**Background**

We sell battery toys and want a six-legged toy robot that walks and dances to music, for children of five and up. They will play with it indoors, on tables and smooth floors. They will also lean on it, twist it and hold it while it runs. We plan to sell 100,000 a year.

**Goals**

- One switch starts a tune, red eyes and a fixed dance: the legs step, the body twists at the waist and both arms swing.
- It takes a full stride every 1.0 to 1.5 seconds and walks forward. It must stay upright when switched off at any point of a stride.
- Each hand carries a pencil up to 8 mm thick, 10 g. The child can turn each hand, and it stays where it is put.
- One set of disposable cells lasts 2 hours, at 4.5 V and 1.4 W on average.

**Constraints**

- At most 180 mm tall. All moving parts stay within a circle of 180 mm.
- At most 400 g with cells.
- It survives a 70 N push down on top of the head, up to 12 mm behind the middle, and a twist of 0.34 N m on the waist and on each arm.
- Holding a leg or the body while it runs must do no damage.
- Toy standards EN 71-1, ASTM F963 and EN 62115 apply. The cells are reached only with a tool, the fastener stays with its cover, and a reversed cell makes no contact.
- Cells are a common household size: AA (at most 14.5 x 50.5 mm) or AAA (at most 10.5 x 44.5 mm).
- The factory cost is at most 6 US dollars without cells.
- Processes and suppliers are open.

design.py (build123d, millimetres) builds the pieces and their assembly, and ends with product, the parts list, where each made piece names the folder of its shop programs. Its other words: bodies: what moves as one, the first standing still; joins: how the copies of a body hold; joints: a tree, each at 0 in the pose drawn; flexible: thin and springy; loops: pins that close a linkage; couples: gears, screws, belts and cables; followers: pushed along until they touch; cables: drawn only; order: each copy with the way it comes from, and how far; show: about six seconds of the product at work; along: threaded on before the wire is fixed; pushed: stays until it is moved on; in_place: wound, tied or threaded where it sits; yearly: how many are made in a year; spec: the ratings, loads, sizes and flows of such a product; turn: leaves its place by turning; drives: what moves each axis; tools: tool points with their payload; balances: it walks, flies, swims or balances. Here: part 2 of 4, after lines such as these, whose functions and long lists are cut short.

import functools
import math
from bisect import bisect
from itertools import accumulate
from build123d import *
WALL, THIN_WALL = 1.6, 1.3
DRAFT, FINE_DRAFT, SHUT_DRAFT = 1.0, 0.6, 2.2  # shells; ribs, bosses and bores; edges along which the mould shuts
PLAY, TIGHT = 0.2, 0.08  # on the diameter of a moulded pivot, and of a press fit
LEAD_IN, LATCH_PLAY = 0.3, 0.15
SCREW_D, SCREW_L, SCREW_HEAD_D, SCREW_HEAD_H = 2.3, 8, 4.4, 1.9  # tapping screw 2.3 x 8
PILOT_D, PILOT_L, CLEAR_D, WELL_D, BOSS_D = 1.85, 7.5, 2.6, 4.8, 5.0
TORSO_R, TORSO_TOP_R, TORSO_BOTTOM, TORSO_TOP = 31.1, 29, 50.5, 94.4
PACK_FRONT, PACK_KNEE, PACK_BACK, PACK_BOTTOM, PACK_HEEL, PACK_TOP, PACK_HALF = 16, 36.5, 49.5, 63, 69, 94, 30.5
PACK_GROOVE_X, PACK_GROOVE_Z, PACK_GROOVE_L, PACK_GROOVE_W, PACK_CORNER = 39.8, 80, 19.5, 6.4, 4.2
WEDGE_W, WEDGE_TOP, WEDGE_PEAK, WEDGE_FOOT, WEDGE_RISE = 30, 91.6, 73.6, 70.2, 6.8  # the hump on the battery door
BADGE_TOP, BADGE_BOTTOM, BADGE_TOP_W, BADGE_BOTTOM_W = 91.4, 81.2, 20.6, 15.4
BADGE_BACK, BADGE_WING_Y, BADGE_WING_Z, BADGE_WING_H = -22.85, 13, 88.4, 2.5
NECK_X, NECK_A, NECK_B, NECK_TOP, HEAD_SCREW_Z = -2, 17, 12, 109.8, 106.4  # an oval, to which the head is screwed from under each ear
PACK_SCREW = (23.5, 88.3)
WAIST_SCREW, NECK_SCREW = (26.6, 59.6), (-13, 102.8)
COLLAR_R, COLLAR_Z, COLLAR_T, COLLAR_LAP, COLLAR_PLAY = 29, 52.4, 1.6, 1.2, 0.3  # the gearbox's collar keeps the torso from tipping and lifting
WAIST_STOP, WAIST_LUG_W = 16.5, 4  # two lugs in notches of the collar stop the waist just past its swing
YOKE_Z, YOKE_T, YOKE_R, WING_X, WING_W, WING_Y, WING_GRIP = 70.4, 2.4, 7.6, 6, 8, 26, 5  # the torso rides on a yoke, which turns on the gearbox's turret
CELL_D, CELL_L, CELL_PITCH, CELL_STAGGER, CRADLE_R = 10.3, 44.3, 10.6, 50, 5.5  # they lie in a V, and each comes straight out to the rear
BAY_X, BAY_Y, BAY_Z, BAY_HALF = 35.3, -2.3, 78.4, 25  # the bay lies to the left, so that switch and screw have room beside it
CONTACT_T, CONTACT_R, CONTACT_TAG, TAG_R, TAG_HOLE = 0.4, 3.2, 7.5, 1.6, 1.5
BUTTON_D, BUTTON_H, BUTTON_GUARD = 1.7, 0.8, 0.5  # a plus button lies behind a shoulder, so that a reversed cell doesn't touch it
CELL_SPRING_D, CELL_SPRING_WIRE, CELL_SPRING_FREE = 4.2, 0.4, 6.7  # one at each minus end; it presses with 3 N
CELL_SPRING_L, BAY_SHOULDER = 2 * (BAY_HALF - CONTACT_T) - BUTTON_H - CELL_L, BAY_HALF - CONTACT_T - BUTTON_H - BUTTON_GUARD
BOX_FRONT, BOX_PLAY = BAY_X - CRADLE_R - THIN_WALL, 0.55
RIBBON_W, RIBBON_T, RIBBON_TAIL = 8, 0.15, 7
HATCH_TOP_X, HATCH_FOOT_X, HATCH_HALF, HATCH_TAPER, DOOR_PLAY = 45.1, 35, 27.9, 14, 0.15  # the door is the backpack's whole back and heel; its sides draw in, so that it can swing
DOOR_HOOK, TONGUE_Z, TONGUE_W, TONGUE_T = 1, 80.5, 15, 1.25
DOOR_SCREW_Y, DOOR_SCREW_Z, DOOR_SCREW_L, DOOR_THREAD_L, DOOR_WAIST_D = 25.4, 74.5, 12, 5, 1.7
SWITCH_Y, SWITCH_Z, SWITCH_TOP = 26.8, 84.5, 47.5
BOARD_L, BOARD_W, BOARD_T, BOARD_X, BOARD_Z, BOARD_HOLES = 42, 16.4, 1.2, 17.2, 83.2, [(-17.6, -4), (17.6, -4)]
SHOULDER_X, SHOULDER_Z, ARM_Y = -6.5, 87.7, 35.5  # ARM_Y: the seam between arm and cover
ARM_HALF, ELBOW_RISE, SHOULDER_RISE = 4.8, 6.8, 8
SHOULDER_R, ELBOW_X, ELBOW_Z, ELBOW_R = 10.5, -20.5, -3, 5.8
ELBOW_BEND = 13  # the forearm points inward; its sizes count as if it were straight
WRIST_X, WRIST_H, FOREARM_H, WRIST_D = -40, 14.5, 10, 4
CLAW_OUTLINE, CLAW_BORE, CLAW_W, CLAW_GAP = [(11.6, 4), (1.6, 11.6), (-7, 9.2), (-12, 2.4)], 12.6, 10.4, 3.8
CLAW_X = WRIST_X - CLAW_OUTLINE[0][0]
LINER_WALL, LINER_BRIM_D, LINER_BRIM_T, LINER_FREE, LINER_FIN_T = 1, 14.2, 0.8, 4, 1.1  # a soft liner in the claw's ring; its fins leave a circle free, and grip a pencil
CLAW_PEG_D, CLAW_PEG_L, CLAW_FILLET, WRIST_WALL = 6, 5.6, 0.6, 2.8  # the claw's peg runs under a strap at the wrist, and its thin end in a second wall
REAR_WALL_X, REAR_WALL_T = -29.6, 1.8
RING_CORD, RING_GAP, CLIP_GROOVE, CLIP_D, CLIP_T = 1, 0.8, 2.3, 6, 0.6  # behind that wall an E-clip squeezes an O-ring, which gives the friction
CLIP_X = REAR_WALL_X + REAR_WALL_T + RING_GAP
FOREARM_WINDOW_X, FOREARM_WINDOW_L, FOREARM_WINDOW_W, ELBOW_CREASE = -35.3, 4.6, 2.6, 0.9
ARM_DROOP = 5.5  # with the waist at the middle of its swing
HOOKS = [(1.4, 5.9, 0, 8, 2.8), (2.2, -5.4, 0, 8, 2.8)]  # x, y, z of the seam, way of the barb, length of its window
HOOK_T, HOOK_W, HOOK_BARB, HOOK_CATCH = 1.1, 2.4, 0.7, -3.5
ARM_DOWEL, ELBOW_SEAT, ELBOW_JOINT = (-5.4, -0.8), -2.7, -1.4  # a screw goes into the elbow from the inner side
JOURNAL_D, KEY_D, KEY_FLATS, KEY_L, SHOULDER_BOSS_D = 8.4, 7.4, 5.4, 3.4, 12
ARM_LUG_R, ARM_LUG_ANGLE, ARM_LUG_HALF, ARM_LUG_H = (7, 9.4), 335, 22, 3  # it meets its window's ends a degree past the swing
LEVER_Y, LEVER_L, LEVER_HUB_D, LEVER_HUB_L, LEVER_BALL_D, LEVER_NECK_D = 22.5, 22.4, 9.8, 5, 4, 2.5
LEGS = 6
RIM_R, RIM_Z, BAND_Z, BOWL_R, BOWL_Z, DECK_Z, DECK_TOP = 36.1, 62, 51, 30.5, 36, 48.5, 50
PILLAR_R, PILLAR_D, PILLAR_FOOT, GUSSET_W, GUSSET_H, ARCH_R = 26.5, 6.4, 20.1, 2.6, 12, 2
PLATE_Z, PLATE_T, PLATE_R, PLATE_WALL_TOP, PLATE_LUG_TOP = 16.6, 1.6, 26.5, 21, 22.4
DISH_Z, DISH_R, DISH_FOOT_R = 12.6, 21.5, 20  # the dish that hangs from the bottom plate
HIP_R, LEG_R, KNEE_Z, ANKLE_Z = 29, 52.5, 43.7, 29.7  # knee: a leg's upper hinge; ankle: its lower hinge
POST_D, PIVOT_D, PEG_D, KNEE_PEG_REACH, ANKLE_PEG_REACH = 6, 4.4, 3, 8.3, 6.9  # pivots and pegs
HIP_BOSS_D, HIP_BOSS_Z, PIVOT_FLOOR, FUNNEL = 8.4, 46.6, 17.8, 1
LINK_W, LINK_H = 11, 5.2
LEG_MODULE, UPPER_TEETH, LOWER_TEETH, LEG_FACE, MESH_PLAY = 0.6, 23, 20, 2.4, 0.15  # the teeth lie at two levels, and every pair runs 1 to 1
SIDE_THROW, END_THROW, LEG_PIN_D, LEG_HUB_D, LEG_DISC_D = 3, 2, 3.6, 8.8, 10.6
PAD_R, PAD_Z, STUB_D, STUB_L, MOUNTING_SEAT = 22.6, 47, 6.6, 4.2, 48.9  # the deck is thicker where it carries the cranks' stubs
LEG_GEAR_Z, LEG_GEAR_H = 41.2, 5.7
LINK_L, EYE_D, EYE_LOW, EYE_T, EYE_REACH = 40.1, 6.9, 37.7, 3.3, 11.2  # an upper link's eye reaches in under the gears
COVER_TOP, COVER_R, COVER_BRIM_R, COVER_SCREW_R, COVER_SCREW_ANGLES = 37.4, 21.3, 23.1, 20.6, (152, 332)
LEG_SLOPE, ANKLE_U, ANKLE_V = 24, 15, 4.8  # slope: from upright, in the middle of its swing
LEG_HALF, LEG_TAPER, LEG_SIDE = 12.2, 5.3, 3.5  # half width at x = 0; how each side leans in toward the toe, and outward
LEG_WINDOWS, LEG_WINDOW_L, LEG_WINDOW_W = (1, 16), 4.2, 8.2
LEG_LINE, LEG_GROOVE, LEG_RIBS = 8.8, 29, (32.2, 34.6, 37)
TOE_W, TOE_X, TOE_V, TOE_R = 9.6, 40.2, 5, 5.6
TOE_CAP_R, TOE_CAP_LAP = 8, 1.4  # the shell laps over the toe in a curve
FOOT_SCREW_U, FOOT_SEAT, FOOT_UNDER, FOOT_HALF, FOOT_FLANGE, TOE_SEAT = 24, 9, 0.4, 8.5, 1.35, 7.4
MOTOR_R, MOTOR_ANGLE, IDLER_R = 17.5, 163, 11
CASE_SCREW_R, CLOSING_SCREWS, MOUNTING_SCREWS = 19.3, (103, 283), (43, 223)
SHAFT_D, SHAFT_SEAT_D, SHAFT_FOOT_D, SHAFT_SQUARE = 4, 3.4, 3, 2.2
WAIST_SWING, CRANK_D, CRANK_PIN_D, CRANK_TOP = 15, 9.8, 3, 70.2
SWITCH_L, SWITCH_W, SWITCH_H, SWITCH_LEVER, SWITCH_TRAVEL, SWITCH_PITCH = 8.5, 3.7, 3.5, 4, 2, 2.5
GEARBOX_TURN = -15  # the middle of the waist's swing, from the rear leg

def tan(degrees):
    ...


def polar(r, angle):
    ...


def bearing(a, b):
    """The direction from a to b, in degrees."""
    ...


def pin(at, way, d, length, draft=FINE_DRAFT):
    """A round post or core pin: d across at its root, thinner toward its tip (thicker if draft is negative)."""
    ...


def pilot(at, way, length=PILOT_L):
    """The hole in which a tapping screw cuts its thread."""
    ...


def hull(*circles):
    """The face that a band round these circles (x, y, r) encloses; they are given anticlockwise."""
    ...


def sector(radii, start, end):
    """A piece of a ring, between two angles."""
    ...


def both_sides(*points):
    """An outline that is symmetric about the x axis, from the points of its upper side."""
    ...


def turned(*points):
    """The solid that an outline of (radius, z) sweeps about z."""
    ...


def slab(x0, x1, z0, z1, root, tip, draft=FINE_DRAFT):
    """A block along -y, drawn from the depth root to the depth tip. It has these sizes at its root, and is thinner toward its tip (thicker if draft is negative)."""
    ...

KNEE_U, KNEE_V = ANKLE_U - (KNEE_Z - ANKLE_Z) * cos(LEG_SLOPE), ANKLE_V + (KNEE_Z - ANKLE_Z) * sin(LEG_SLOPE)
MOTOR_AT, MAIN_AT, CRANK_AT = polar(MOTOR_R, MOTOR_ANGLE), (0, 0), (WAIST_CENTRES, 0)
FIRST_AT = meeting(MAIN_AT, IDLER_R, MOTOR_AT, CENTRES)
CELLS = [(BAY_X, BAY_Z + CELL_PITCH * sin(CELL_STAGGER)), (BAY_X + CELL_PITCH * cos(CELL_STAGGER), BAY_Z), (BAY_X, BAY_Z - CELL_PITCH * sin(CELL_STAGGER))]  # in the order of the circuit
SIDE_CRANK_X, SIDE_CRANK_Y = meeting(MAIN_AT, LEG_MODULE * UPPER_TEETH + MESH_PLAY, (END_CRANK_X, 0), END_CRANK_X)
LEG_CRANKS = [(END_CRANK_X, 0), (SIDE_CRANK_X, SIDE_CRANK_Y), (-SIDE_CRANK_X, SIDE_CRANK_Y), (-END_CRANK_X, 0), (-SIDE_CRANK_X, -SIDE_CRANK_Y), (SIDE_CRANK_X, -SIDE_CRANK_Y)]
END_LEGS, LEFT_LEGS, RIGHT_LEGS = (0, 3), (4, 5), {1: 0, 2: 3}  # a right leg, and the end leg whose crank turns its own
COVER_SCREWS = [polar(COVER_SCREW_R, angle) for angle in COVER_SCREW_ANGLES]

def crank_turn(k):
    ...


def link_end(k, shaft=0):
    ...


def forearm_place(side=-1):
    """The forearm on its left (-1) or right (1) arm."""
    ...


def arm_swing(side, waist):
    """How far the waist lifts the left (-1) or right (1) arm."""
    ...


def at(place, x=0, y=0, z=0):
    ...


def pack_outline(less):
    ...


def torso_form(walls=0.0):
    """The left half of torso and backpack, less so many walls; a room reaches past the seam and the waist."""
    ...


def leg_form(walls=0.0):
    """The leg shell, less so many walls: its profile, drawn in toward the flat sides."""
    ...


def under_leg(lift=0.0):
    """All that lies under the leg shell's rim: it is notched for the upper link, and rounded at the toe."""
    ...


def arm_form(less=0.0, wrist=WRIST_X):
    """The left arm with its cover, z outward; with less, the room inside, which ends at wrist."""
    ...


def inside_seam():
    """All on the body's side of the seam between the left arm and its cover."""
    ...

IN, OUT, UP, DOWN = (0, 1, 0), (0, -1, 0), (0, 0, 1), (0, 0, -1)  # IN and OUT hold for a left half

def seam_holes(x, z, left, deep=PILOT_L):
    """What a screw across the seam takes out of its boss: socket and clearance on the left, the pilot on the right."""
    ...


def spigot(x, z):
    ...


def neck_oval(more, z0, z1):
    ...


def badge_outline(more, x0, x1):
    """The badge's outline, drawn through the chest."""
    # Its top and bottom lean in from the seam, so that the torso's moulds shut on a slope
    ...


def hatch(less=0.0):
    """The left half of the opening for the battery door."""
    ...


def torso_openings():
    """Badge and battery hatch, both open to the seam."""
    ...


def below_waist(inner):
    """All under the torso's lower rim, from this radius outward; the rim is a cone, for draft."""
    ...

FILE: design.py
def torso_half(left):
    rib, inner, side = COLLAR_R - COLLAR_LAP, TORSO_R - WALL, PACK_HALF - WALL
    boss, web = (WELL_D + 2.3, 2.6) if left else (BOSS_D - 0.3, 0.8)
    with BuildPart() as room:
        add(torso_form(1))
        add(neck_oval(-1.5, TORSO_TOP - 4, NECK_TOP + 1))
        low, high = COLLAR_Z - COLLAR_PLAY, COLLAR_Z + COLLAR_T + COLLAR_PLAY
        add([turned((rib, TORSO_BOTTOM - 3), (TORSO_R, TORSO_BOTTOM - 3), (TORSO_R, low + 0.05), (inner, low + 0.05), (rib, low - 0.2)),  # the groove for the collar
             turned((rib, high + 0.2), (inner + 0.1, high - 0.08), (inner + 0.1, high + 2), (rib, high + 1.6))], mode=Mode.SUBTRACT)
        add(slab(-WAIST_LUG_W / 2, WAIST_LUG_W / 2, COLLAR_Z - 0.8, COLLAR_Z + COLLAR_T + 0.8, 30, rib + 0.1), mode=Mode.SUBTRACT)  # the waist's stop
        add(slab(SHOULDER_X - SHOULDER_BOSS_D / 2, SHOULDER_X + SHOULDER_BOSS_D / 2, SHOULDER_Z - SHOULDER_BOSS_D / 2, TORSO_TOP, 30, LEVER_Y + LEVER_HUB_L / 2 + 0.15), mode=Mode.SUBTRACT)  # shoulder bearing
        add(slab(SHOULDER_X - 2.2, SHOULDER_X + 2.2, SHOULDER_Z, SHOULDER_Z + LEVER_HUB_D / 2 + 0.25, LEVER_Y + LEVER_HUB_L / 2 + 0.15, NECK_B - 4, -FINE_DRAFT))  # room over the lever's hub
        for more, root, draft, mode in ((THIN_WALL + 0.2, 30, FINE_DRAFT, Mode.SUBTRACT), (0.03, WING_Y + 0.1, -FINE_DRAFT, Mode.ADD)):  # the socket for the yoke's wing
            add(slab(WING_X - WING_W / 2 - more, WING_X + WING_W / 2 + more, YOKE_Z - more, YOKE_Z + YOKE_T + more, root, WING_Y - WING_GRIP, draft), mode=mode)
        add([slab(x, x + WING_W / 2 - 0.7, YOKE_Z, YOKE_Z + YOKE_T, WING_Y, 30) & torso_form(1) for x in (WING_X - WING_W / 2, WING_X + 0.7)])  # its floor is only a rib
        add([pin((x, 0, z), OUT, boss, 30, -FINE_DRAFT) for x, z in (PACK_SCREW, WAIST_SCREW, NECK_SCREW)], mode=Mode.SUBTRACT)
        add([slab(PACK_SCREW[0] - web, PACK_SCREW[0] + web, PACK_SCREW[1], TORSO_TOP, 30, 0), slab(WAIST_SCREW[0], TORSO_R, WAIST_SCREW[1] - 1.6, WAIST_SCREW[1] + 1.6, 16, 0)], mode=Mode.SUBTRACT)
        add(slab(BADGE_BACK, BADGE_BACK + 1.35, BADGE_WING_Z, TORSO_TOP - 1, 19, 8), mode=Mode.SUBTRACT)  # backs the badge
        add(slab(BOX_FRONT - 1.45, BOX_FRONT - 0.05, BAY_Z - 5.4, BAY_Z + 1.6, side + 0.5, side - 5), mode=Mode.SUBTRACT)  # backs the battery box
        if left:  # clears the gate's mark on the door's tongue
            add(slab(HATCH_TOP_X + 0.4, PACK_BACK - WALL - 0.5, TONGUE_Z - 2.5, TONGUE_Z + 2.5, side - 0.5, side + 0.35))
        add(pin((NECK_X, -NECK_B, HEAD_SCREW_Z), IN, BOSS_D, 7), mode=Mode.SUBTRACT)
    with BuildPart() as half:
        add(torso_form())
        add(neck_oval(0, TORSO_TOP - 1, NECK_TOP + 1) & slab(-30, 30, TORSO_TOP - 5, NECK_TOP, 0, 20, 3))
        add(pin((SHOULDER_X, -26, SHOULDER_Z), OUT, SHOULDER_BOSS_D + 0.2, ARM_Y - ARM_HALF - 26.15, DRAFT))
        add([room.part, below_waist(rib - 1)], mode=Mode.SUBTRACT)
        split(bisect_by=Plane.XZ)
        add(torso_openings(), mode=Mode.SUBTRACT)
        add([pin((SHOULDER_X, -ARM_Y, SHOULDER_Z), IN, JOURNAL_D + PLAY + 0.17, 12), pilot((NECK_X, -NECK_B - 0.1, HEAD_SCREW_Z), IN)], mode=Mode.SUBTRACT)
        with BuildSketch(Plane.XZ.offset(ARM_Y)):  # the window for the arm's lug
            with Locations((SHOULDER_X, SHOULDER_Z)):
                add(sector((ARM_LUG_R[0] - 0.3, ARM_LUG_R[1] + 0.3), *(ARM_LUG_ANGLE + end * (ARM_LUG_HALF + 1) - arm_swing(-1, -end * WAIST_SWING) for end in (-1, 1))))
        extrude(amount=-12, mode=Mode.SUBTRACT)
        with BuildSketch(Plane.XZ.offset(PACK_HALF)):  # the groove in the backpack's side
            with Locations((PACK_GROOVE_X, PACK_GROOVE_Z)):
                RectangleRounded(PACK_GROOVE_W, PACK_GROOVE_L, 2.4)
        extrude(amount=-0.6, taper=25, mode=Mode.SUBTRACT)
        if not left:
            add([spigot(x, z) for x, z in (PACK_SCREW, WAIST_SCREW, NECK_SCREW)])
        add([*seam_holes(*PACK_SCREW, left, 9), *seam_holes(*WAIST_SCREW, left, 9), *seam_holes(*NECK_SCREW, left, 6.5)], mode=Mode.SUBTRACT)
        if not left:
            mirror(about=Plane.XZ, mode=Mode.REPLACE)
    return half.part


def make_torso_left():
    return torso_half(True)


def make_torso_right():
    return torso_half(False)


def chest(more):
    """The cone of the torso, so much larger."""
    high = 2 * TORSO_TOP - RIM_Z
    return turned((0, RIM_Z), (TORSO_R + more, RIM_Z), (2 * TORSO_TOP_R - TORSO_R + more, high), (0, high))


def badge_band(y0, y1):
    return Solid.make_box(TORSO_R, y1 - y0, BADGE_WING_H, Plane((-TORSO_R - 5, y0, BADGE_WING_Z)))


def make_chest_badge():
    with BuildPart() as badge:
        add(badge_outline(0, -TORSO_R - 2, BADGE_BACK) & chest(0.7))
        add(chest(-1), mode=Mode.SUBTRACT)
        with BuildPart(mode=Mode.SUBTRACT):  # a frame round a sunk field, with three ribs
            add(badge_outline(-1.4, -TORSO_R - 2, BADGE_BACK))
            with BuildSketch(Plane.YZ.offset(-TORSO_R - 2)):
                with Locations(*[(0, BADGE_BOTTOM + 3.1 + 1.9 * k) for k in range(3)]):
                    SlotOverall(9.6, 0.9)
            extrude(amount=8, mode=Mode.SUBTRACT)
            add(chest(0.2), mode=Mode.SUBTRACT)
        with BuildPart():  # a wing to each side, which the torso traps
            add([badge_outline(0, -TORSO_R - 2, BADGE_BACK) & chest(0), chest(-WALL - 0.1)])
            add(badge_band(-BADGE_WING_Y, BADGE_WING_Y), mode=Mode.INTERSECT)
            add([badge_band(-8.2, 8.2), chest(-WALL - 1.3)], mode=Mode.SUBTRACT)
    return badge.part


def drawn_back(y0, y1, z0, z1, x0, x1, draft=FINE_DRAFT):
    """A block along x, which has these sizes at x0 and is thinner toward x1 (thicker if draft is negative)."""
    return Rot(0, 0, 90) * slab(y0, y1, z0, z1, x0, x1, draft)


def cradles(more):
    """The room for the cells from the side: two troughs, and a ridge on which the middle cell lies."""
    r, ridge = CRADLE_R + more, CELLS[1][0] - CRADLE_R - more
    corner = CELLS[0][1] - BAY_Z - r * tan(40)
    with BuildSketch() as room:
        with Locations((0, BAY_Z)):
            Polygon(*both_sides((PACK_BACK, 20), (BAY_X - r, 20), (BAY_X - r, corner), (ridge, corner - (ridge - BAY_X + r) * tan(10))), align=None)
        fillet(room.vertices().group_by(Axis.X)[0].sort_by(Axis.Y)[1:3], r)
    return room.sketch


def contact_seats(side):
    """The recesses in the left (-1) or right (1) end wall. They are open to the rear, so that a cell's pip slides in; the end contact's tag stands out in front."""
    r, flare = CONTACT_R + 0.15, tan(2 * FINE_DRAFT)
    along = lambda cell, x: (x, cell[1], r + (x - cell[0]) * flare)
    lone, middle, paired = CELLS[::side]
    with BuildPart() as seats:
        with BuildSketch(Plane.XZ.offset(-BAY_Y - side * (BAY_SHOULDER - 0.2))):
            add([hull(*[(*paired, r), along(paired, PACK_BACK), along(middle, PACK_BACK), (*middle, r)][::side]), hull(along(lone, BOX_FRONT), along(lone, PACK_BACK))])
        extrude(amount=-side * (BAY_HALF + 1 - BAY_SHOULDER))
        add(drawn_back(BAY_Y - BAY_HALF + 0.03, BAY_Y + BAY_HALF - 0.03, 0, PACK_TOP, BOX_FRONT, PACK_BACK, -FINE_DRAFT), mode=Mode.INTERSECT)
    return seats.part


def make_battery_box():
    """An open tray that carries the contacts, the switch, the board and the door's screw."""
    outer, wall, rear = BAY_HALF + 1.45, BAY_Y + BAY_HALF + 0.5, PACK_BACK - WALL - BOX_PLAY
    bottom, top, ledge = PACK_BOTTOM + WALL + BOX_PLAY, PACK_TOP - WALL - BOX_PLAY, SWITCH_TOP - SWITCH_H
    with BuildPart() as bay:
        with BuildSketch(Plane.XZ):
            add(cradles(0))
        extrude(amount=PACK_HALF, both=True)
        add(drawn_back(BAY_Y - BAY_SHOULDER, BAY_Y + BAY_SHOULDER, 0, PACK_TOP, BOX_FRONT, PACK_BACK, -FINE_DRAFT), mode=Mode.INTERSECT)
        add([contact_seats(side) for side in (-1, 1)])
    with BuildPart() as hollow:
        for half, inset in ((BAY_SHOULDER - THIN_WALL, 1.5), (BAY_HALF - 0.2, CONTACT_R + THIN_WALL)):  # at its ends it keeps clear of the contacts' tags
            add(drawn_back(BAY_Y - half, BAY_Y + half, CELLS[2][1] + inset, CELLS[0][1] - inset, BOX_FRONT, CELLS[1][0]))
        with BuildSketch(Plane.XZ):
            add(cradles(THIN_WALL))
        extrude(amount=PACK_HALF, both=True, mode=Mode.SUBTRACT)
    with BuildPart() as box:
        add(drawn_back(BAY_Y - outer, BAY_Y + outer, bottom, top, BOX_FRONT, rear))
        add(pin((BOX_FRONT, DOOR_SCREW_Y, DOOR_SCREW_Z), (1, 0, 0), BOSS_D + 0.6, rear - BOX_FRONT))
        for end in (-1, 1):  # a ledge and a cheek for each end of the switch
            for gap, reach in ((SWITCH_PITCH + 0.6, ledge), (SWITCH_L / 2 - 0.1, rear)):
                add(drawn_back(wall, SWITCH_Y + SWITCH_W / 2, *sorted((SWITCH_Z + end * gap, SWITCH_Z + end * (SWITCH_L / 2 + 1.35))), BOX_FRONT, reach))
        add(drawn_back(wall, SWITCH_Y - SWITCH_W / 2 + 0.1, SWITCH_Z - SWITCH_L / 2 - 0.5, SWITCH_Z + SWITCH_L / 2 + 0.5, BOX_FRONT, rear))
        with BuildSketch(Plane.XZ):  # the end walls follow the backpack's heel and corner
            add(pack_outline(WALL + BOX_PLAY))
        extrude(amount=PACK_HALF, both=True, mode=Mode.INTERSECT)
        add(hollow.part, mode=Mode.SUBTRACT)
        add([pin((BAY_X + 1, -u, BOARD_Z + v), (-1, 0, 0), BOSS_D + 0.3, BAY_X + 1 - BOARD_X) for u, v in BOARD_HOLES])
        add(bay.part, mode=Mode.SUBTRACT)
        add([hole for u, v in BOARD_HOLES for hole in (pilot((BOARD_X, -u, BOARD_Z + v), (1, 0, 0)), pin((CELLS[1][0], -u, BOARD_Z + v), (-1, 0, 0), CLEAR_D, CELLS[1][0] - BOARD_X - PILOT_L - THIN_WALL))], mode=Mode.SUBTRACT)
        thread = PACK_BACK - DOOR_SCREW_L + DOOR_THREAD_L
        add([pin((rear, DOOR_SCREW_Y, DOOR_SCREW_Z), (-1, 0, 0), CLEAR_D, rear - thread), pilot((thread, DOOR_SCREW_Y, DOOR_SCREW_Z), (-1, 0, 0), DOOR_THREAD_L + 1),
             pin((BOX_FRONT, DOOR_SCREW_Y, DOOR_SCREW_Z), (1, 0, 0), CLEAR_D, thread - DOOR_THREAD_L - 2.3 - BOX_FRONT)], mode=Mode.SUBTRACT)
        add(drawn_back(-PACK_HALF, BAY_Y - BAY_SHOULDER + 1, TONGUE_Z - TONGUE_W / 2 - 0.5, TONGUE_Z + TONGUE_W / 2 + 0.5, rear - TONGUE_T - 0.3, PACK_BACK, -3), mode=Mode.SUBTRACT)  # room for the door's tongue
    return box.part


def make_battery_door():
    """It lies flush in the hatch, hooked behind its left edge and screwed at its right."""
    outer, inner, half = PACK_BACK - DOOR_PLAY, PACK_BACK - DOOR_PLAY - WALL, HATCH_HALF - 0.1
    lip, tongue = inner - 0.3, (TONGUE_Z - TONGUE_W / 2, TONGUE_Z + TONGUE_W / 2)
    with BuildPart() as door:
        with BuildSketch(Plane.XZ):
            add(pack_outline(DOOR_PLAY))
            add(pack_outline(DOOR_PLAY + WALL), mode=Mode.SUBTRACT)
        extrude(amount=HATCH_HALF)
        add(hatch(DOOR_PLAY), mode=Mode.INTERSECT)
        mirror(about=Plane.XZ)
        add(drawn_back(-HATCH_HALF - 1, TONGUE_T + 0.2 - half, *tongue, inner, lip - TONGUE_T))  # the tongue's root
        add(drawn_back(-half, half, PACK_BOTTOM - 3, PACK_TOP + 3, HATCH_FOOT_X, PACK_BACK), mode=Mode.INTERSECT)
        for less, mode in ((0, Mode.ADD), (WALL, Mode.SUBTRACT)):  # a hollow wedge, by which the fingers swing it open
            with BuildPart(mode=mode):
                with BuildSketch(Plane.XZ) as wedge:
                    root = inner if less else outer - 0.8
                    Polygon((root, WEDGE_FOOT + less), (PACK_BACK + WEDGE_RISE - 1.2 * less, WEDGE_PEAK + 0.7 * less), (root, WEDGE_TOP - 1.6 * less), align=None)
                    fillet(wedge.vertices().sort_by(Axis.X)[-1], 2 - less)
                extrude(amount=WEDGE_W, both=True)
                add(drawn_back(less - WEDGE_W / 2, WEDGE_W / 2 - less, 0, PACK_TOP, root, PACK_BACK + WEDGE_RISE, 8), mode=Mode.INTERSECT)
        add(drawn_back(-HATCH_HALF - DOOR_HOOK + 0.2, 0.5 - half, tongue[0] + 0.5, tongue[1] - 0.5, lip - TONGUE_T, lip, 3))
        with BuildSketch(Plane.YZ.offset(inner)):  # two ribs keep the middle cell on its ridge
            with Locations(*[(BAY_Y + side * (WEDGE_W / 2 + 3), BAY_Z) for side in (-1, 1)]):
                Rectangle(1.2, 6)
        extrude(amount=CELLS[1][0] + CELL_D / 2 + 0.15 - inner)
        with BuildSketch(Plane.YZ.offset(inner)):
            with Locations((HATCH_HALF, SWITCH_Z)):  # a notch for the switch's lever
                RectangleRounded(2 * (HATCH_HALF - SWITCH_Y) + 2.1, SWITCH_TRAVEL + 2.6, 0.4)
            with Locations((DOOR_SCREW_Y, DOOR_SCREW_Z)):  # the screw's thread is turned through once; its waist then keeps it in the door
                Circle(DOOR_WAIST_D / 2 + 0.15)
        extrude(amount=WALL, mode=Mode.SUBTRACT)
    return door.part


def make_pull_ribbon():
    """It is glued to the front of the battery box and runs behind the cells; a pull on its tail throws them out."""
    (x, z), bottom, corner = CELLS[0], PACK_BOTTOM + WALL + BOX_PLAY, PACK_BACK - PACK_CORNER - 0.5
    bend = PACK_CORNER - WALL
    with BuildPart() as ribbon:
        with BuildSketch(Plane.XZ):
            add(cradles(0))
            add(cradles(-RIBBON_T), mode=Mode.SUBTRACT)
            Polygon((0, bottom), (PACK_BACK, bottom), (PACK_BACK, z), (0, z), align=None, mode=Mode.INTERSECT)
            add([Pos(x, z) * sector((CRADLE_R - RIBBON_T, CRADLE_R), 90, 180), Pos(corner, z + CRADLE_R - bend) * sector((bend - RIBBON_T, bend), 0, 90)])
            for x0, z0, wide, high in ((x, z + CRADLE_R - RIBBON_T, corner - x, RIBBON_T), (corner + bend - RIBBON_T, z + CRADLE_R - bend - RIBBON_TAIL, RIBBON_T, RIBBON_TAIL),
                                       (BOX_FRONT - RIBBON_T, bottom - RIBBON_T, THIN_WALL + 2 * RIBBON_T, RIBBON_T), (BOX_FRONT - RIBBON_T, bottom, RIBBON_T, CELLS[2][1] - bottom)):
                with Locations((x0, z0)):
                    Rectangle(wide, high, align=Align.MIN)
        extrude(amount=RIBBON_W / 2, both=True)
    return ribbon.part


def button(lower):
    """A contact's embossed button: a cell's pip touches it, or it centres a spring."""
    return Pos(0, 0, CONTACT_T - lower) * turned((0, 0), (BUTTON_D / 2 + BUTTON_H, 0), (BUTTON_D / 2, BUTTON_H), (0, BUTTON_H))


def make_bridge_contact():
    with BuildPart() as contact:
        with BuildSketch():
            SlotCenterToCenter(CELL_PITCH, 2 * CONTACT_R)
            Circle(TAG_HOLE / 2, mode=Mode.SUBTRACT)  # the die's pilot hole, which keys the glue
        extrude(amount=CONTACT_T)
        with GridLocations(CELL_PITCH, 1, 2, 1):
            add(button(0))
            add(button(CONTACT_T), mode=Mode.SUBTRACT)
    return contact.part


def make_end_contact():
    with BuildPart() as contact:
        with BuildSketch():
            add(hull((0, 0, CONTACT_R), (CONTACT_TAG, 0, TAG_R)))
            with Locations((CONTACT_TAG, 0)):
                Circle(TAG_HOLE / 2, mode=Mode.SUBTRACT)  # the lead is soldered here
        extrude(amount=CONTACT_T)
        add(button(0))
        add(button(CONTACT_T), mode=Mode.SUBTRACT)
    return contact.part


def coil(d, wire, length):
    with BuildPart() as spring:
        with BuildSketch():
            Circle(d / 2)
            Circle(d / 2 - wire, mode=Mode.SUBTRACT)
        extrude(amount=length)
    return spring.part


def make_cell_spring():
    return coil(CELL_SPRING_D, CELL_SPRING_WIRE, CELL_SPRING_L)


def make_main_board():
    with BuildPart() as board:
        with BuildSketch():
            RectangleRounded(BOARD_L, BOARD_W, 1)
            with Locations(*BOARD_HOLES):
                Circle(CLEAR_D / 2, mode=Mode.SUBTRACT)
        extrude(amount=BOARD_T)
    return board.part


# ---------------------------------------------------------------- Arms: x and y lie in their seam, z points to the robot's left

def hook_place(hook):
    return Location(hook[:3], (0, 0, hook[3]))


def at_hook(hook, a0, a1, width, z0, z1, draft=0.0):
    """A block at a hook, from a0 to a1 in the way of its barb; with draft it is thinner toward its top."""
    return hook_place(hook) * Rot(-90, 0, 0) * slab(a0, a1, -width / 2, width / 2, z0, z1, draft)


def hook_window(hook):
    """The window through which the mould forms a hook's barb."""
    return at_hook(hook, 0, hook[4] - 0.7, HOOK_W + 0.1, HOOK_CATCH, SHOULDER_RISE + 1, -SHUT_DRAFT)


def along_forearm(x0, x1):
    """All between two cuts square across the left forearm."""
    return forearm_place() * Solid.make_box(x1 - x0, 40, 40, Plane((x0, -20, -20)))


def peg_slot(d, x0, x1, way, taper=0):
    """A slot for the claw's peg along the forearm, open to the cover (1) or away from it (-1)."""
    with BuildPart() as slot:
        with BuildSketch(Plane.YZ.offset(x0)):
            add(hull((ELBOW_Z, 0, (d + PLAY) / 2), (ELBOW_Z, 2 * way * ARM_HALF, (d + PLAY) / 2 + 0.15)))
        extrude(amount=x1 - x0, taper=taper)
    return forearm_place() * slot.part


def wrist_slots():
    """The wrist's bore is two slots, one behind the other: the first leaves a strap over the peg, the second a bed under it."""
    shut = forearm_place() * Location((WRIST_X + WRIST_WALL - 0.1, 0, ARM_HALF), (0, ELBOW_BEND - SHUT_DRAFT, 0)) * Solid.make_box(20, 40, 40, Plane((0, -20, -20)))
    return [peg_slot(CLAW_PEG_D, WRIST_X, REAR_WALL_X, -1) + peg_slot(CLAW_PEG_D + 0.8, WRIST_X, WRIST_X + 0.4, -1, 44) - shut, peg_slot(CLAW_PEG_D, WRIST_X, WRIST_X + CLAW_PEG_L, 1) & shut]


def forearm_window():
    x, y, z = at(forearm_place(), FOREARM_WINDOW_X, ELBOW_Z, ARM_HALF)
    return Pos(x, y) * Rot(-90, 0, 0) * slab(-FOREARM_WINDOW_L / 2, FOREARM_WINDOW_L / 2, -FOREARM_WINDOW_W / 2, FOREARM_WINDOW_W / 2, z - 2.2, z + 2, -SHUT_DRAFT)


def arm_cover(left):
    """It ends behind the wrist's wall; hooks hold it at the shoulder, and a screw at the elbow."""
    root = SHOULDER_RISE - 0.6
    with BuildPart() as cover:
        add(arm_form())
        with BuildPart(mode=Mode.SUBTRACT):  # a crease before the elbow's boss
            add(Pos(ELBOW_X, ELBOW_Z) * turned((ELBOW_R + 0.05, 0), (ELBOW_R + ELBOW_CREASE, 0), (ELBOW_R + ELBOW_CREASE + 0.2, ELBOW_RISE), (ELBOW_R - 0.05, ELBOW_RISE)))
            add(forearm_place() * Solid.make_box(ELBOW_R + 2, 20, 5, Plane((ELBOW_X - ELBOW_R - 3, ELBOW_Z - 10, ARM_HALF - 0.4))), mode=Mode.INTERSECT)
        add([arm_form(THIN_WALL, WRIST_X - 1), inside_seam(), along_forearm(WRIST_X - 2, WRIST_X + WRIST_WALL + 0.1), forearm_window()], mode=Mode.SUBTRACT)
        add([pin((*ARM_DOWEL, -2.2), UP, 2.2, SHOULDER_RISE + 1.6, -FINE_DRAFT), pin((ELBOW_X, ELBOW_Z, ELBOW_JOINT), UP, BOSS_D, ELBOW_RISE - 0.6 - ELBOW_JOINT, -FINE_DRAFT)])
        add(forearm_place() * pin((REAR_WALL_X + 0.2, ELBOW_Z, ARM_HALF - 1), DOWN, 3.7, ARM_HALF - 1 - (WRIST_D + PLAY) / 2, 22))  # a pad shuts the second wall's slot
        add(pilot((ELBOW_X, ELBOW_Z, ELBOW_JOINT), UP, ELBOW_SEAT + SCREW_L + 0.5 - ELBOW_JOINT), mode=Mode.SUBTRACT)
        for hook in HOOKS:
            with BuildPart():
                with BuildSketch(Plane(hook_place(hook) * Rot(90, 0, 0))):
                    Polygon((-HOOK_T - (root + ARM_HALF) * tan(SHUT_DRAFT), root), (-HOOK_T + 0.1, 0.1 - ARM_HALF), (-0.2, 0.1 - ARM_HALF), (HOOK_BARB, HOOK_CATCH - 0.2), (HOOK_BARB, root), align=None)
                extrude(amount=HOOK_W, both=True)
                add(at_hook(hook, -3, 3, HOOK_W - 0.1, -ARM_HALF, root, -FINE_DRAFT), mode=Mode.INTERSECT)
            add(hook_window(hook), mode=Mode.SUBTRACT)
        if not left:
            mirror(about=Plane.XY, mode=Mode.REPLACE)
    return cover.part


def make_arm_cover_left():
    return arm_cover(True)


def make_arm_cover_right():
    return arm_cover(False)


def key(more, z0, z1):
    """The two flats by which an arm's journal drives its lever."""
    with BuildPart() as stub:
        with BuildSketch(Plane.XY.offset(z0)):
            Circle((KEY_D + more) / 2)
            Rectangle(KEY_FLATS + more, 2 * KEY_D, mode=Mode.INTERSECT)
        extrude(amount=z1 - z0)
    return stub.part

def arm(left):
    shoulder, floor = LEVER_Y + LEVER_HUB_L / 2 - ARM_Y, THIN_WALL - ARM_HALF
    elbow = pin((ELBOW_X, ELBOW_Z, floor - 1.2), UP, 2 * ELBOW_R - THIN_WALL, ELBOW_JOINT + 1.7 - floor) & Rot(-90, 0, 0) * slab(ELBOW_X - 3.9, 0, -20, 20, floor - 2, 0, 2) & arm_form(0.2)
    with BuildPart() as inner:
        add([arm_form() & inside_seam(), arm_form() & along_forearm(WRIST_X - 1, WRIST_X + WRIST_WALL)])
        add(arm_form(THIN_WALL, WRIST_X + WRIST_WALL), mode=Mode.SUBTRACT)
        with BuildPart():  # the second wall rises into the cover; its front leans to the mould's pull
            with BuildSketch(Plane(forearm_place() * Location((REAR_WALL_X, ELBOW_Z, 0), (90, 0, 0)))):
                Polygon((REAR_WALL_T, -ARM_HALF), (REAR_WALL_T, ARM_HALF), (0.6, ARM_HALF), (0.6 - 2 * ARM_HALF * tan(ELBOW_BEND + DRAFT), -ARM_HALF), align=None)
            extrude(amount=WRIST_H, both=True)
            add([(arm_form(0.6) & inside_seam()) + arm_form(THIN_WALL + 0.1)], mode=Mode.INTERSECT)
        add(forearm_place() * Pos(0, ELBOW_Z) * Rot(-90, 0, 0) * slab(WRIST_X + 1, WRIST_X + CLAW_PEG_L, -WRIST_D / 2, WRIST_D / 2, floor - 0.5, -1, 3))
        add([*wrist_slots(), peg_slot(WRIST_D, WRIST_X + CLAW_PEG_L, CLIP_X, 1)], mode=Mode.SUBTRACT)
        add(pin((0, 0, -ARM_HALF), DOWN, JOURNAL_D + 0.06, -shoulder - ARM_HALF))
        add(Rot(0, 0, -ARM_DROOP) * key(0, shoulder - KEY_L, shoulder))
        with BuildSketch(Plane.XY.offset(-ARM_HALF)):  # the shoulder's stop
            add(sector(ARM_LUG_R, *(ARM_LUG_ANGLE - ARM_DROOP + end * ARM_LUG_HALF for end in (-1, 1))))
        extrude(amount=-ARM_LUG_H, taper=FINE_DRAFT)
        add(pin((0, 0, floor), UP, 2 * SHOULDER_R - THIN_WALL, HOOK_CATCH + 1.4 - floor))  # a thicker floor carries the journal
        add([pin((*ARM_DOWEL, floor - 1), UP, 4.4, 0.9 - floor), elbow])
        add([at_hook(hook, -2.9, 2.1, HOOK_W + 2.4, floor - 1, HOOK_CATCH + 1.4) & arm_form(0.2) for hook in HOOKS])  # ledges for the cover's hooks
        add([at_hook(hook, -HOOK_T - HOOK_BARB - 0.2, 0.05, HOOK_W + 0.3, -ARM_HALF - 1, 0) for hook in HOOKS], mode=Mode.SUBTRACT)
        add([at_hook(hook, 0, 1.1, HOOK_W + 0.3, -ARM_HALF - 1, HOOK_CATCH + LATCH_PLAY) for hook in HOOKS], mode=Mode.SUBTRACT)
        add([pilot((0, 0, shoulder - KEY_L), UP, 12), pin((*ARM_DOWEL, 0), DOWN, 2.4, 2.8, 0)], mode=Mode.SUBTRACT)
        add([pin((ELBOW_X, ELBOW_Z, z), way, d, 3, draft) for z, way, d, draft in ((ELBOW_SEAT, DOWN, WELL_D, -DRAFT), (ELBOW_SEAT, UP, CLEAR_D, 0), (ELBOW_JOINT, UP, BOSS_D + 0.15, -DRAFT))], mode=Mode.SUBTRACT)
        if not left:
            mirror(about=Plane.XY, mode=Mode.REPLACE)
    return inner.part


def make_arm_left():
    return arm(True)


def make_arm_right():
    return arm(False)


def make_claw():
    back, step, groove = CLAW_OUTLINE[0][0], WRIST_X + CLAW_PEG_L - CLAW_X, CLIP_X - CLAW_X
    with BuildPart() as claw:
        with BuildSketch() as outline:
            Polygon(*CLAW_OUTLINE, *[(x, -y) for x, y in reversed(CLAW_OUTLINE)], align=None)
            fillet(outline.vertices().filter_by_position(Axis.X, -10, 20), 2.5)
        extrude(amount=CLAW_W / 2, taper=DRAFT)
        add(pin((0, 0, 0), UP, CLAW_BORE, CLAW_W, -DRAFT), mode=Mode.SUBTRACT)
        with BuildSketch(Plane.XY.offset(CLAW_W / 2)):  # the mouth
            with Locations((-back, 0)):
                Rectangle(2 * back, CLAW_GAP + 0.2)
        extrude(amount=-CLAW_W / 2, taper=DRAFT, mode=Mode.SUBTRACT)
        with BuildSketch(Plane.XY.offset(CLAW_W / 2)):  # a groove in each face
            SlotArc(Edge.make_circle(CLAW_BORE / 2 + 1.95, start_angle=-148, end_angle=148), 1.6)
        extrude(amount=-2.8, taper=2, mode=Mode.SUBTRACT)
        mirror(about=Plane.XY)
        wide, narrow, end = CLAW_PEG_D / 2, WRIST_D / 2, groove + CLIP_T + 1.4
        with BuildSketch(Plane.XY) as peg:
            Polygon((back - 0.5, 0), (back - 0.5, wide + 1), (back - 0.02, wide + 1), (back - 0.02, wide), (step, wide), (step + 2.6, narrow), (groove - 0.05, narrow), (groove - 0.05, CLIP_GROOVE / 2),
                    (groove + CLIP_T, CLIP_GROOVE / 2), (groove + CLIP_T, narrow), (end - 0.4, narrow), (end, narrow - 0.4), (end, 0), align=None)
            fillet(peg.vertices().sort_by_distance((back, wide, 0))[0], CLAW_FILLET)
        revolve(axis=Axis.X)
    return claw.part


def make_claw_liner():
    """Its brim lies on the claw's face, and four fins reach in from its wall."""
    top, bore, free = CLAW_W / 2, CLAW_BORE - 2 * LINER_WALL, LINER_FREE / 2
    with BuildPart() as liner:
        add([pin((0, 0, top), DOWN, CLAW_BORE, CLAW_W), pin((0, 0, top), UP, LINER_BRIM_D, LINER_BRIM_T, DRAFT)])
        add(pin((0, 0, top + LINER_BRIM_T), DOWN, bore, CLAW_W + LINER_BRIM_T), mode=Mode.SUBTRACT)
        with BuildSketch(Plane.XY.offset(-top)):  # each fin stands square to the pencil's push, and so bends
            for k in range(4):
                Polygon((0, free), (bore / 2 - 0.1, free), (bore / 2 - 0.1, free + LINER_FIN_T), (0, free + LINER_FIN_T), align=None, rotation=90 * k)
        extrude(amount=CLAW_W, taper=FINE_DRAFT)
    return liner.part


def make_shoulder_lever():
    with BuildPart() as lever:
        with BuildSketch():
            add(hull((0, 0, 3.8), (0, 3.2 - LEVER_L, LEVER_NECK_D / 2 + 0.05)))
        extrude(amount=1.3, both=True, taper=DRAFT)
        add([pin((0, 0, 0), side, LEVER_HUB_D, LEVER_HUB_L / 2, DRAFT) for side in (UP, DOWN)])
        add(pin((0, 3.5 - LEVER_L, 0), (0, -1, 0), LEVER_NECK_D, 3, 0))
        with Locations((0, -LEVER_L, 0)):
            Sphere(LEVER_BALL_D / 2)
        add(key(0.06, LEVER_HUB_L / 2 - KEY_L - 0.05, LEVER_HUB_L), mode=Mode.SUBTRACT)
        Hole(CLEAR_D / 2)
    return lever.part


# ---------------------------------------------------------------- Base and legs

def round_base(r, first=0):
    return [polar(r, first + 360 / LEGS * k) for k in range(LEGS)]


def bowl_form(less):
    """The rim with its deck and the six pockets that hang between the legs; with less, the room inside."""
    outline = [(BOWL_R, BOWL_Z), (RIM_R - 0.9, BAND_Z), *([] if less else [(RIM_R - 0.8, BAND_Z + 4), (RIM_R - 0.15, BAND_Z + 4.6)]), (RIM_R, RIM_Z + less)]
    with BuildPart() as form:
        with Locations((0, 0, DECK_Z + less)):
            Cylinder(RIM_R + 15, 20, align=(Align.CENTER, Align.CENTER, Align.MIN))
        for k in range(LEGS):
            with BuildSketch(Plane.XY.offset(DECK_Z + less)):
                add(hull((PILLAR_R, 0, 4.5 - less), (39, -7.3, 4.5 - less), (39, 7.3, 4.5 - less)), rotation=360 / LEGS * (k + 0.5))
            extrude(amount=BOWL_Z - DECK_Z, taper=DRAFT)
        if not less:  # the gaps for the legs are arched
            fillet([edge for wire in form.faces().filter_by(Plane.XY).group_by(Axis.Z)[1][0].inner_wires() for edge in wire.edges()], ARCH_R)
        add(turned((0, BOWL_Z), *[(r - 1.05 * less, z) for r, z in outline], (0, RIM_Z + less)), mode=Mode.INTERSECT)
    return form.part


def timing_marks():
    return [(0, side * (SIDE_CRANK_Y + 4)) for side in (-1, 1)] + [(LEG_CRANKS[k][0] + x, y) for k in END_LEGS for x, y in [polar(-8, crank_turn(k))]]


def make_base_bowl():
    pillars, hips, tip = round_base(PILLAR_R, 30), round_base(HIP_R), PAD_Z - STUB_L
    with BuildPart() as bowl:
        add(bowl_form(0))
        add([pin((x, y, BOWL_Z), DOWN, PILLAR_D, BOWL_Z - PILLAR_FOOT) for x, y in pillars])
        for k in range(LEGS):  # a gusset to each side of a pillar
            add(Rot(0, 0, 360 / LEGS * (k + 0.5)) * Solid.make_loft([Pos(PILLAR_R + 0.8, 0, z) * Wire.make_rect(t, w) for z, t, w in
                                                                      ((BOWL_Z, THIN_WALL, PILLAR_D + GUSSET_W), (BOWL_Z - GUSSET_H, THIN_WALL - 0.3, PILLAR_D - 1))], ruled=True))
        add([pin((0, 0, DECK_Z), DOWN, 2 * PAD_R, DECK_Z - PAD_Z, DRAFT), *(pin((x, y, DECK_Z), DOWN, HIP_BOSS_D, DECK_Z - HIP_BOSS_Z, DRAFT) for x, y in hips)])
        with Locations(*LEG_CRANKS):
            add(turned((0, PAD_Z), (STUB_D / 2 + LEAD_IN, PAD_Z), (STUB_D / 2, PAD_Z - LEAD_IN), (STUB_D / 2 - 0.04, tip + LEAD_IN), (STUB_D / 2 - 0.04 - LEAD_IN, tip), (0, tip)))
        add([pin((x, y, COVER_TOP), UP, BOSS_D - 0.3, PAD_Z - COVER_TOP, -FINE_DRAFT) for x, y in COVER_SCREWS])
        add(bowl_form(DECK_TOP - DECK_Z), mode=Mode.SUBTRACT)
        add([pin((x, y, BOWL_Z + 2), DOWN, 3.4, BOWL_Z + 2 - PILLAR_FOOT - PILOT_L) for x, y in pillars], mode=Mode.SUBTRACT)
        add([*(pilot((x, y, PILLAR_FOOT), UP, 8) for x, y in pillars), *(pilot((x, y, COVER_TOP), UP) for x, y in COVER_SCREWS)], mode=Mode.SUBTRACT)
        add([*(pin((x, y, tip), UP, 2.8, STUB_L - 0.5) for x, y in LEG_CRANKS), *(pin((x, y, PAD_Z), UP, 1.6, 0.4, 20) for x, y in timing_marks())], mode=Mode.SUBTRACT)
        add(pin((*polar(IDLER_R, bearing(MAIN_AT, FIRST_AT) + GEARBOX_TURN), DECK_TOP), DOWN, 4.3, DECK_TOP - DECK_Z + 0.1), mode=Mode.SUBTRACT)  # for the gearbox's dowel
        add([pin((*polar(CASE_SCREW_R, angle + GEARBOX_TURN), MOUNTING_SEAT), DOWN, WELL_D, MOUNTING_SEAT - PAD_Z, -DRAFT) for angle in MOUNTING_SCREWS], mode=Mode.SUBTRACT)
        with BuildSketch(Plane.XY.offset(HIP_BOSS_Z)):
            Circle(3.1)  # for its pilot
            with Locations(*hips):
                Circle((PIVOT_D + PLAY) / 2)
            for angles, d in ((MOUNTING_SCREWS, CLEAR_D), (CLOSING_SCREWS, WELL_D)):
                with Locations(*[polar(CASE_SCREW_R, angle + GEARBOX_TURN) for angle in angles]):
                    Circle(d / 2)
        extrude(amount=DECK_TOP - HIP_BOSS_Z, mode=Mode.SUBTRACT)
    return bowl.part


def make_bottom_plate():
    """A ring wall ties the hips' lugs to the pillars' sockets."""
    socket = PILLAR_D - 2 * (BOWL_Z - PILLAR_FOOT) * tan(FINE_DRAFT) + PLAY
    with BuildPart() as plate:
        with BuildSketch(Plane.XZ) as section:
            Polygon((0, DISH_Z), (DISH_FOOT_R, DISH_Z), (DISH_R, PLATE_Z), (PLATE_R, PLATE_Z), (PLATE_R - 0.08, PLATE_WALL_TOP), (PLATE_R - WALL, PLATE_WALL_TOP), (PLATE_R - WALL - 0.05, PLATE_Z + PLATE_T),
                    (DISH_R - 1, PLATE_Z + PLATE_T), (DISH_FOOT_R - 1.1, DISH_Z + WALL), (0, DISH_Z + WALL), align=None)
            fillet(section.vertices().filter_by_position(Axis.X, DISH_FOOT_R - 2, DISH_FOOT_R + 0.1), 1)
        revolve(axis=Axis.Z)
        add([pin((x, y, PLATE_Z), UP, socket + 2.6, PLATE_WALL_TOP + 0.6 - PLATE_Z, DRAFT) for x, y in round_base(PILLAR_R, 30)])
        add([pin((x, y, PLATE_Z), UP, HIP_BOSS_D, PLATE_LUG_TOP - PLATE_Z, DRAFT) for x, y in round_base(HIP_R)])
        add([pin((x, y, PILLAR_FOOT), UP, socket, 3, -3) for x, y in round_base(PILLAR_R, 30)], mode=Mode.SUBTRACT)
        add([pin((x, y, PILLAR_FOOT - 1.5), DOWN, WELL_D, PILLAR_FOOT - 1.5 - PLATE_Z, -DRAFT) for x, y in round_base(PILLAR_R, 30)], mode=Mode.SUBTRACT)
        add([pin((x, y, PLATE_Z), UP, CLEAR_D, 5, 0) for x, y in round_base(PILLAR_R, 30)], mode=Mode.SUBTRACT)
        with Locations(*round_base(HIP_R)):  # a funnel finds each pivot
            r = (PIVOT_D + PLAY) / 2
            add(turned((0, PIVOT_FLOOR), (r, PIVOT_FLOOR), (r + 0.03, PLATE_LUG_TOP - FUNNEL), (r + FUNNEL, PLATE_LUG_TOP), (0, PLATE_LUG_TOP)), mode=Mode.SUBTRACT)
    return plate.part


def link_frame(outline, slots, x, reach, under=LINK_H / 2):
    """A link's drafted body with its slots, rounded about its pegs at x."""
    with BuildPart() as frame:
        for side, depth in ((1, LINK_H / 2), (-1, under)):
            half = extrude(outline, amount=depth, dir=UP, taper=DRAFT, mode=Mode.PRIVATE)
            half -= [extrude(Pos(0, 0, depth) * -slot, amount=depth, taper=DRAFT, mode=Mode.PRIVATE) for slot in slots]
            add(half if side > 0 else half.mirror(Plane.XY))
        with BuildSketch(Plane.XZ):
            with Locations((x + 5, 0)):
                Rectangle(10, 3 * LINK_H)
            with Locations((x, 0)):
                Circle(LINK_H / 2, mode=Mode.SUBTRACT)
        extrude(amount=LINK_W, both=True, mode=Mode.SUBTRACT)
        add(Location((x, 0, 0), (90, 0, 0)) * turned((0, -reach), (PEG_D / 2 - LEAD_IN, -reach), (PEG_D / 2, LEAD_IN - reach), (PEG_D / 2, reach - LEAD_IN), (PEG_D / 2 - LEAD_IN, reach), (0, reach)))
    return frame.part


def make_lower_link():
    """It swivels on its upright post, between deck and bottom plate, and carries the leg."""
    reach, edge, tip = LEG_R - HIP_R, LINK_W / 2 - 2, PIVOT_D / 2
    with BuildPart() as link:
        add(link_frame(hull((0.3, 0, 2.5), (7, -edge, 2), (reach + 3, -edge, 2), (reach + 3, edge, 2), (7, edge, 2)),
                       [hull((5.4, 0, 1), (10, -1.7, 1.2), (reach + 8, -2, 1.2), (reach + 8, 2, 1.2), (10, 1.7, 1.2))], reach, ANKLE_PEG_REACH))
        with Locations((reach / 2 - 0.5, 0, 0)):  # a web between the rails
            Box(reach - 10, LINK_W - 3, WALL)
        for side, shoulder, end, point in ((1, HIP_BOSS_Z - 0.05 - ANKLE_Z, DECK_TOP - 0.1 - ANKLE_Z, LEAD_IN), (-1, ANKLE_Z - PLATE_LUG_TOP - 0.2, ANKLE_Z - PIVOT_FLOOR - 0.2, 0.8)):
            neck = POST_D / 2 - shoulder * tan(0.55)
            add(turned(*[(r, side * z) for r, z in ((0, 0), (POST_D / 2, 0), (neck, shoulder), (tip, shoulder), (tip - 0.04, end - point), (tip - 0.04 - point, end), (0, end))]))
            add(pin((0, 0, side * end), (0, 0, -side), 2 - (side < 0) * 0.3, end - 1.5), mode=Mode.SUBTRACT)  # the post is cored from both ends
    return link.part


def make_upper_link():
    """Its pegs lie at the origin. The hip's post runs in its slot, so that the crank both swings the leg and turns the hip."""
    edge, eye, r = LINK_W / 2 - 2, -LINK_L, (POST_D + PLAY) / 2
    spans = [math.dist(link_end(k, shaft), polar(HIP_R, 360 / LEGS * k)) for k in range(LEGS) for shaft in range(0, 360, 10)]
    low, step = EYE_LOW - KNEE_Z, eye + EYE_REACH
    with BuildPart() as link:
        add(link_frame(hull((eye, 0, EYE_D / 2), (eye + 10, -edge, 2), (3, -edge, 2), (3, edge, 2), (eye + 10, edge, 2)),
                       [hull((eye + round(min(spans), 1) - 0.4, 0, r), (eye + round(max(spans), 1) + 0.4, 0, r)), hull((-12.2, -1.8, 1.2), (8, -2, 1.2), (8, 2, 1.2), (-12.2, 1.8, 1.2))], 0, KNEE_PEG_REACH, -low))
        with BuildSketch(Plane.XZ):
            Polygon((eye - 5, low), (step + 2, low), (step + 9, -LINK_H / 2), (5, -LINK_H / 2), (5, LINK_H / 2), (step + 0.5, LINK_H / 2), (step, low + EYE_T), (eye - 5, low + EYE_T), align=None)
        extrude(amount=LINK_W, both=True, mode=Mode.INTERSECT)
        add(Pos(eye, 0, low) * led_in_bore(LEG_PIN_D + PLAY, EYE_T), mode=Mode.SUBTRACT)
    return link.part


def led_in_bore(d, length):
    """A bore from z = 0 up, with a lead-in at its top."""
    return turned((0, 0), (d / 2, 0), (d / 2, length - LEAD_IN), (d / 2 + LEAD_IN, length), (0, length))


def pressed_bore(d, z0, z1, tight=TIGHT):
    """A bore for a knurled shaft of d that is pressed in, with a lead-in at each end."""
    r = (d - tight) / 2
    return turned((0, z0), (r + 0.2, z0), (r, z0 + LEAD_IN), (r, z1 - LEAD_IN), (r + 0.2, z1), (0, z1))


def leg_crank(throw, upper):
    """A cup that runs on its stub, with teeth at the upper or the lower level, and the pin for a link under it."""
    floor = PAD_Z - STUB_L - 0.2 - LEG_GEAR_Z
    with BuildPart() as crank:
        if upper:
            extrude(Pos(0, 0, LEG_GEAR_H - LEG_FACE) * gear_outline(UPPER_TEETH, module=LEG_MODULE), amount=LEG_FACE)
            add(pin((0, 0, LEG_GEAR_H - LEG_FACE), DOWN, LEG_DISC_D, LEG_GEAR_H - LEG_FACE))
        else:
            extrude(gear_outline(LOWER_TEETH, module=LEG_MODULE), amount=LEG_FACE)
            add(pin((0, 0, LEG_FACE), UP, LEG_HUB_D, LEG_GEAR_H - LEG_FACE))
        add(Pos(0, 0, floor) * led_in_bore(STUB_D + 0.15, LEG_GEAR_H - floor), mode=Mode.SUBTRACT)
        r, end = LEG_PIN_D / 2, COVER_TOP + 0.2 - LEG_GEAR_Z
        add(Pos(throw, 0) * turned((0, 0), (r + 0.2, 0), (r, -0.2), (r - 0.03, end + LEAD_IN), (r - 0.03 - LEAD_IN, end), (0, end)))
    return crank.part


def make_end_crank():
    return leg_crank(END_THROW, False)


def make_right_crank():
    return leg_crank(SIDE_THROW, False)


def make_left_crank():
    return leg_crank(SIDE_THROW, True)


def shaft_square(more, z0, z1):
    with BuildPart() as square:
        with BuildSketch(Plane.XY.offset(z0)):
            Rectangle(SHAFT_SQUARE + more, SHAFT_SQUARE + more)
        extrude(amount=z1 - z0)
    return square.part


def make_sun_gear():
    """It slips onto the main shaft's square, and the crank cover keeps it there."""
    with BuildPart() as sun:
        extrude(gear_outline(LOWER_TEETH, module=LEG_MODULE), amount=LEG_GEAR_H / 2)
        extrude(Pos(0, 0, LEG_GEAR_H / 2) * gear_outline(UPPER_TEETH, module=LEG_MODULE), amount=LEG_GEAR_H / 2)
        add(turned((3.1, LEG_GEAR_H), (3.2, LEG_GEAR_H - LEG_FACE), (4.7, LEG_GEAR_H - LEG_FACE), (4.8, LEG_GEAR_H)), mode=Mode.SUBTRACT)
        add(shaft_square(0.08, 0, LEG_GEAR_H), mode=Mode.SUBTRACT)
    return sun.part


def make_crank_cover():
    """It keeps gears and links on their stubs and pins. Its brim lies under the bowl's pockets, centred by the pillars."""
    under, foot, boss = COVER_TOP - THIN_WALL, BOWL_Z - THIN_WALL, LEG_GEAR_Z - 0.15
    with BuildPart() as cover:
        add(turned((0, boss), (2.9, boss), (3, COVER_TOP), (COVER_R - LEAD_IN, COVER_TOP), (COVER_R, BOWL_Z), (COVER_BRIM_R - LEAD_IN, BOWL_Z), (COVER_BRIM_R, foot),
                   (COVER_R - 1.4, foot), (COVER_R - 1.7, under), (1.7, under), (1.6, boss - THIN_WALL), (0, boss - THIN_WALL)))
        add([pin((x, y, under), DOWN, SCREW_HEAD_D + 0.2, under - foot, DRAFT) for x, y in COVER_SCREWS])
        add([pin((x, y, foot), UP, CLEAR_D, COVER_TOP - foot, 0) for x, y in COVER_SCREWS], mode=Mode.SUBTRACT)
        for k, place in enumerate(LEG_CRANKS):  # a groove clears the gate's mark on each crank pin
            r = END_THROW if k in END_LEGS else SIDE_THROW
            add(Pos(*place, COVER_TOP) * turned((r - 1.05, 0), (r - 0.9, -0.35), (r + 0.9, -0.35), (r + 1.05, 0)), mode=Mode.SUBTRACT)
    return cover.part


def leg_seats():
    """Where the shell's two ribs end and the foot's rails begin: x and z along them."""
    under = (PEG_D + PLAY) / 2
    return [(KNEE_U - 4, KNEE_V - under), (KNEE_U + 4, KNEE_V - under), (ANKLE_U - 4, ANKLE_V - under), (ANKLE_U + 3.6, ANKLE_V - under)]


def toe_notch():
    with BuildPart() as notch:
        with BuildSketch(Plane.XY.offset(-3)):
            with Locations((TOE_X + 7, 0)):
                Rectangle(14, TOE_W + 0.5)
            with Locations((TOE_X + TOE_CAP_LAP - TOE_CAP_R, 0)):
                Circle(TOE_CAP_R, mode=Mode.SUBTRACT)
        extrude(amount=25, taper=FINE_DRAFT)
    return notch.part


def leg_windows():
    return [Solid.make_box(LEG_WINDOW_L, LEG_WINDOW_W, 12, Plane((x - LEG_WINDOW_L / 2, -LEG_WINDOW_W / 2, 13))) for x in LEG_WINDOWS]


def make_leg_shell():
    seats, inside = leg_seats(), LINK_W / 2 + PLAY
    with BuildPart() as room:
        add(leg_form(1))
        with BuildPart(mode=Mode.SUBTRACT):  # two ribs, notched for the links' pegs
            with BuildSketch(Plane.XY.offset(23)):
                with Locations(*[(4, side * (inside + 0.6)) for side in (-1, 1)]):
                    Rectangle(2 * (seats[-1][0] - 4) + 0.4, 1.45)
            extrude(amount=-22, taper=0.55)
            with BuildSketch(Plane.XZ):
                Polygon((-15, 0), (25, 0), (25, seats[-1][1]), *seats[2:0:-1], (-15, seats[0][1]), align=None)
                for x, z in ((KNEE_U, KNEE_V), (ANKLE_U, ANKLE_V)):
                    add(hull((x, z, (PEG_D + PLAY) / 2), (x, z - 3, (PEG_D + PLAY) / 2 + 0.06)))
            extrude(amount=LEG_HALF, both=True, mode=Mode.SUBTRACT)
        add(pin((FOOT_SCREW_U, 0, 21), DOWN, BOSS_D + 0.2, 21 - FOOT_SEAT - 1.5), mode=Mode.SUBTRACT)
        with BuildSketch(Plane.XY.offset(TOE_SEAT)):  # a rib, on which the toe bears
            with Locations((TOE_X - 2, 0)):
                Rectangle(1, TOE_W - 3)
        extrude(amount=9, taper=-FINE_DRAFT, mode=Mode.SUBTRACT)
    with BuildPart() as shell:
        add(leg_form())
        with BuildPart():  # a raised strip round the windows, and three ribs on the toe
            with BuildSketch(Plane.XY.offset(12)):
                with Locations((7.6, 0)):
                    RectangleRounded(24, LEG_WINDOW_W + 1.4, 0.8)
                with Locations(*[(x, 0) for x in LEG_RIBS]):
                    SlotOverall(9, 1.3, rotation=90)
            extrude(amount=12)
            add(Pos(0, 0, 0.4) * leg_form(), mode=Mode.INTERSECT)
        with BuildPart(mode=Mode.SUBTRACT):  # a groove and a fine line round it, two dimples and two dashes
            with BuildSketch(Plane.XY.offset(25)):
                with Locations((LEG_GROOVE, 0)):
                    Rectangle(1.6, 2 * LEG_HALF)
                with Locations((LEG_LINE, 8.8), (LEG_LINE, -8.8)):
                    Rectangle(0.9, 7.4)
                with Locations((LEG_LINE - 1.8, 6.4), (LEG_LINE - 1.8, -6.4)):
                    Circle(0.9)
                with Locations((LEG_LINE - 1.4, 2.9), (LEG_LINE - 1.4, -2.9)):
                    SlotOverall(2.4, 0.9, rotation=90)
            extrude(amount=-25.5, taper=FINE_DRAFT)
            add(leg_form(0.36), mode=Mode.SUBTRACT)
        add([room.part, under_leg()], mode=Mode.SUBTRACT)
        add([toe_notch(), *leg_windows(), pilot((FOOT_SCREW_U, 0, FOOT_SEAT + 1.5), UP)], mode=Mode.SUBTRACT)
    return shell.part
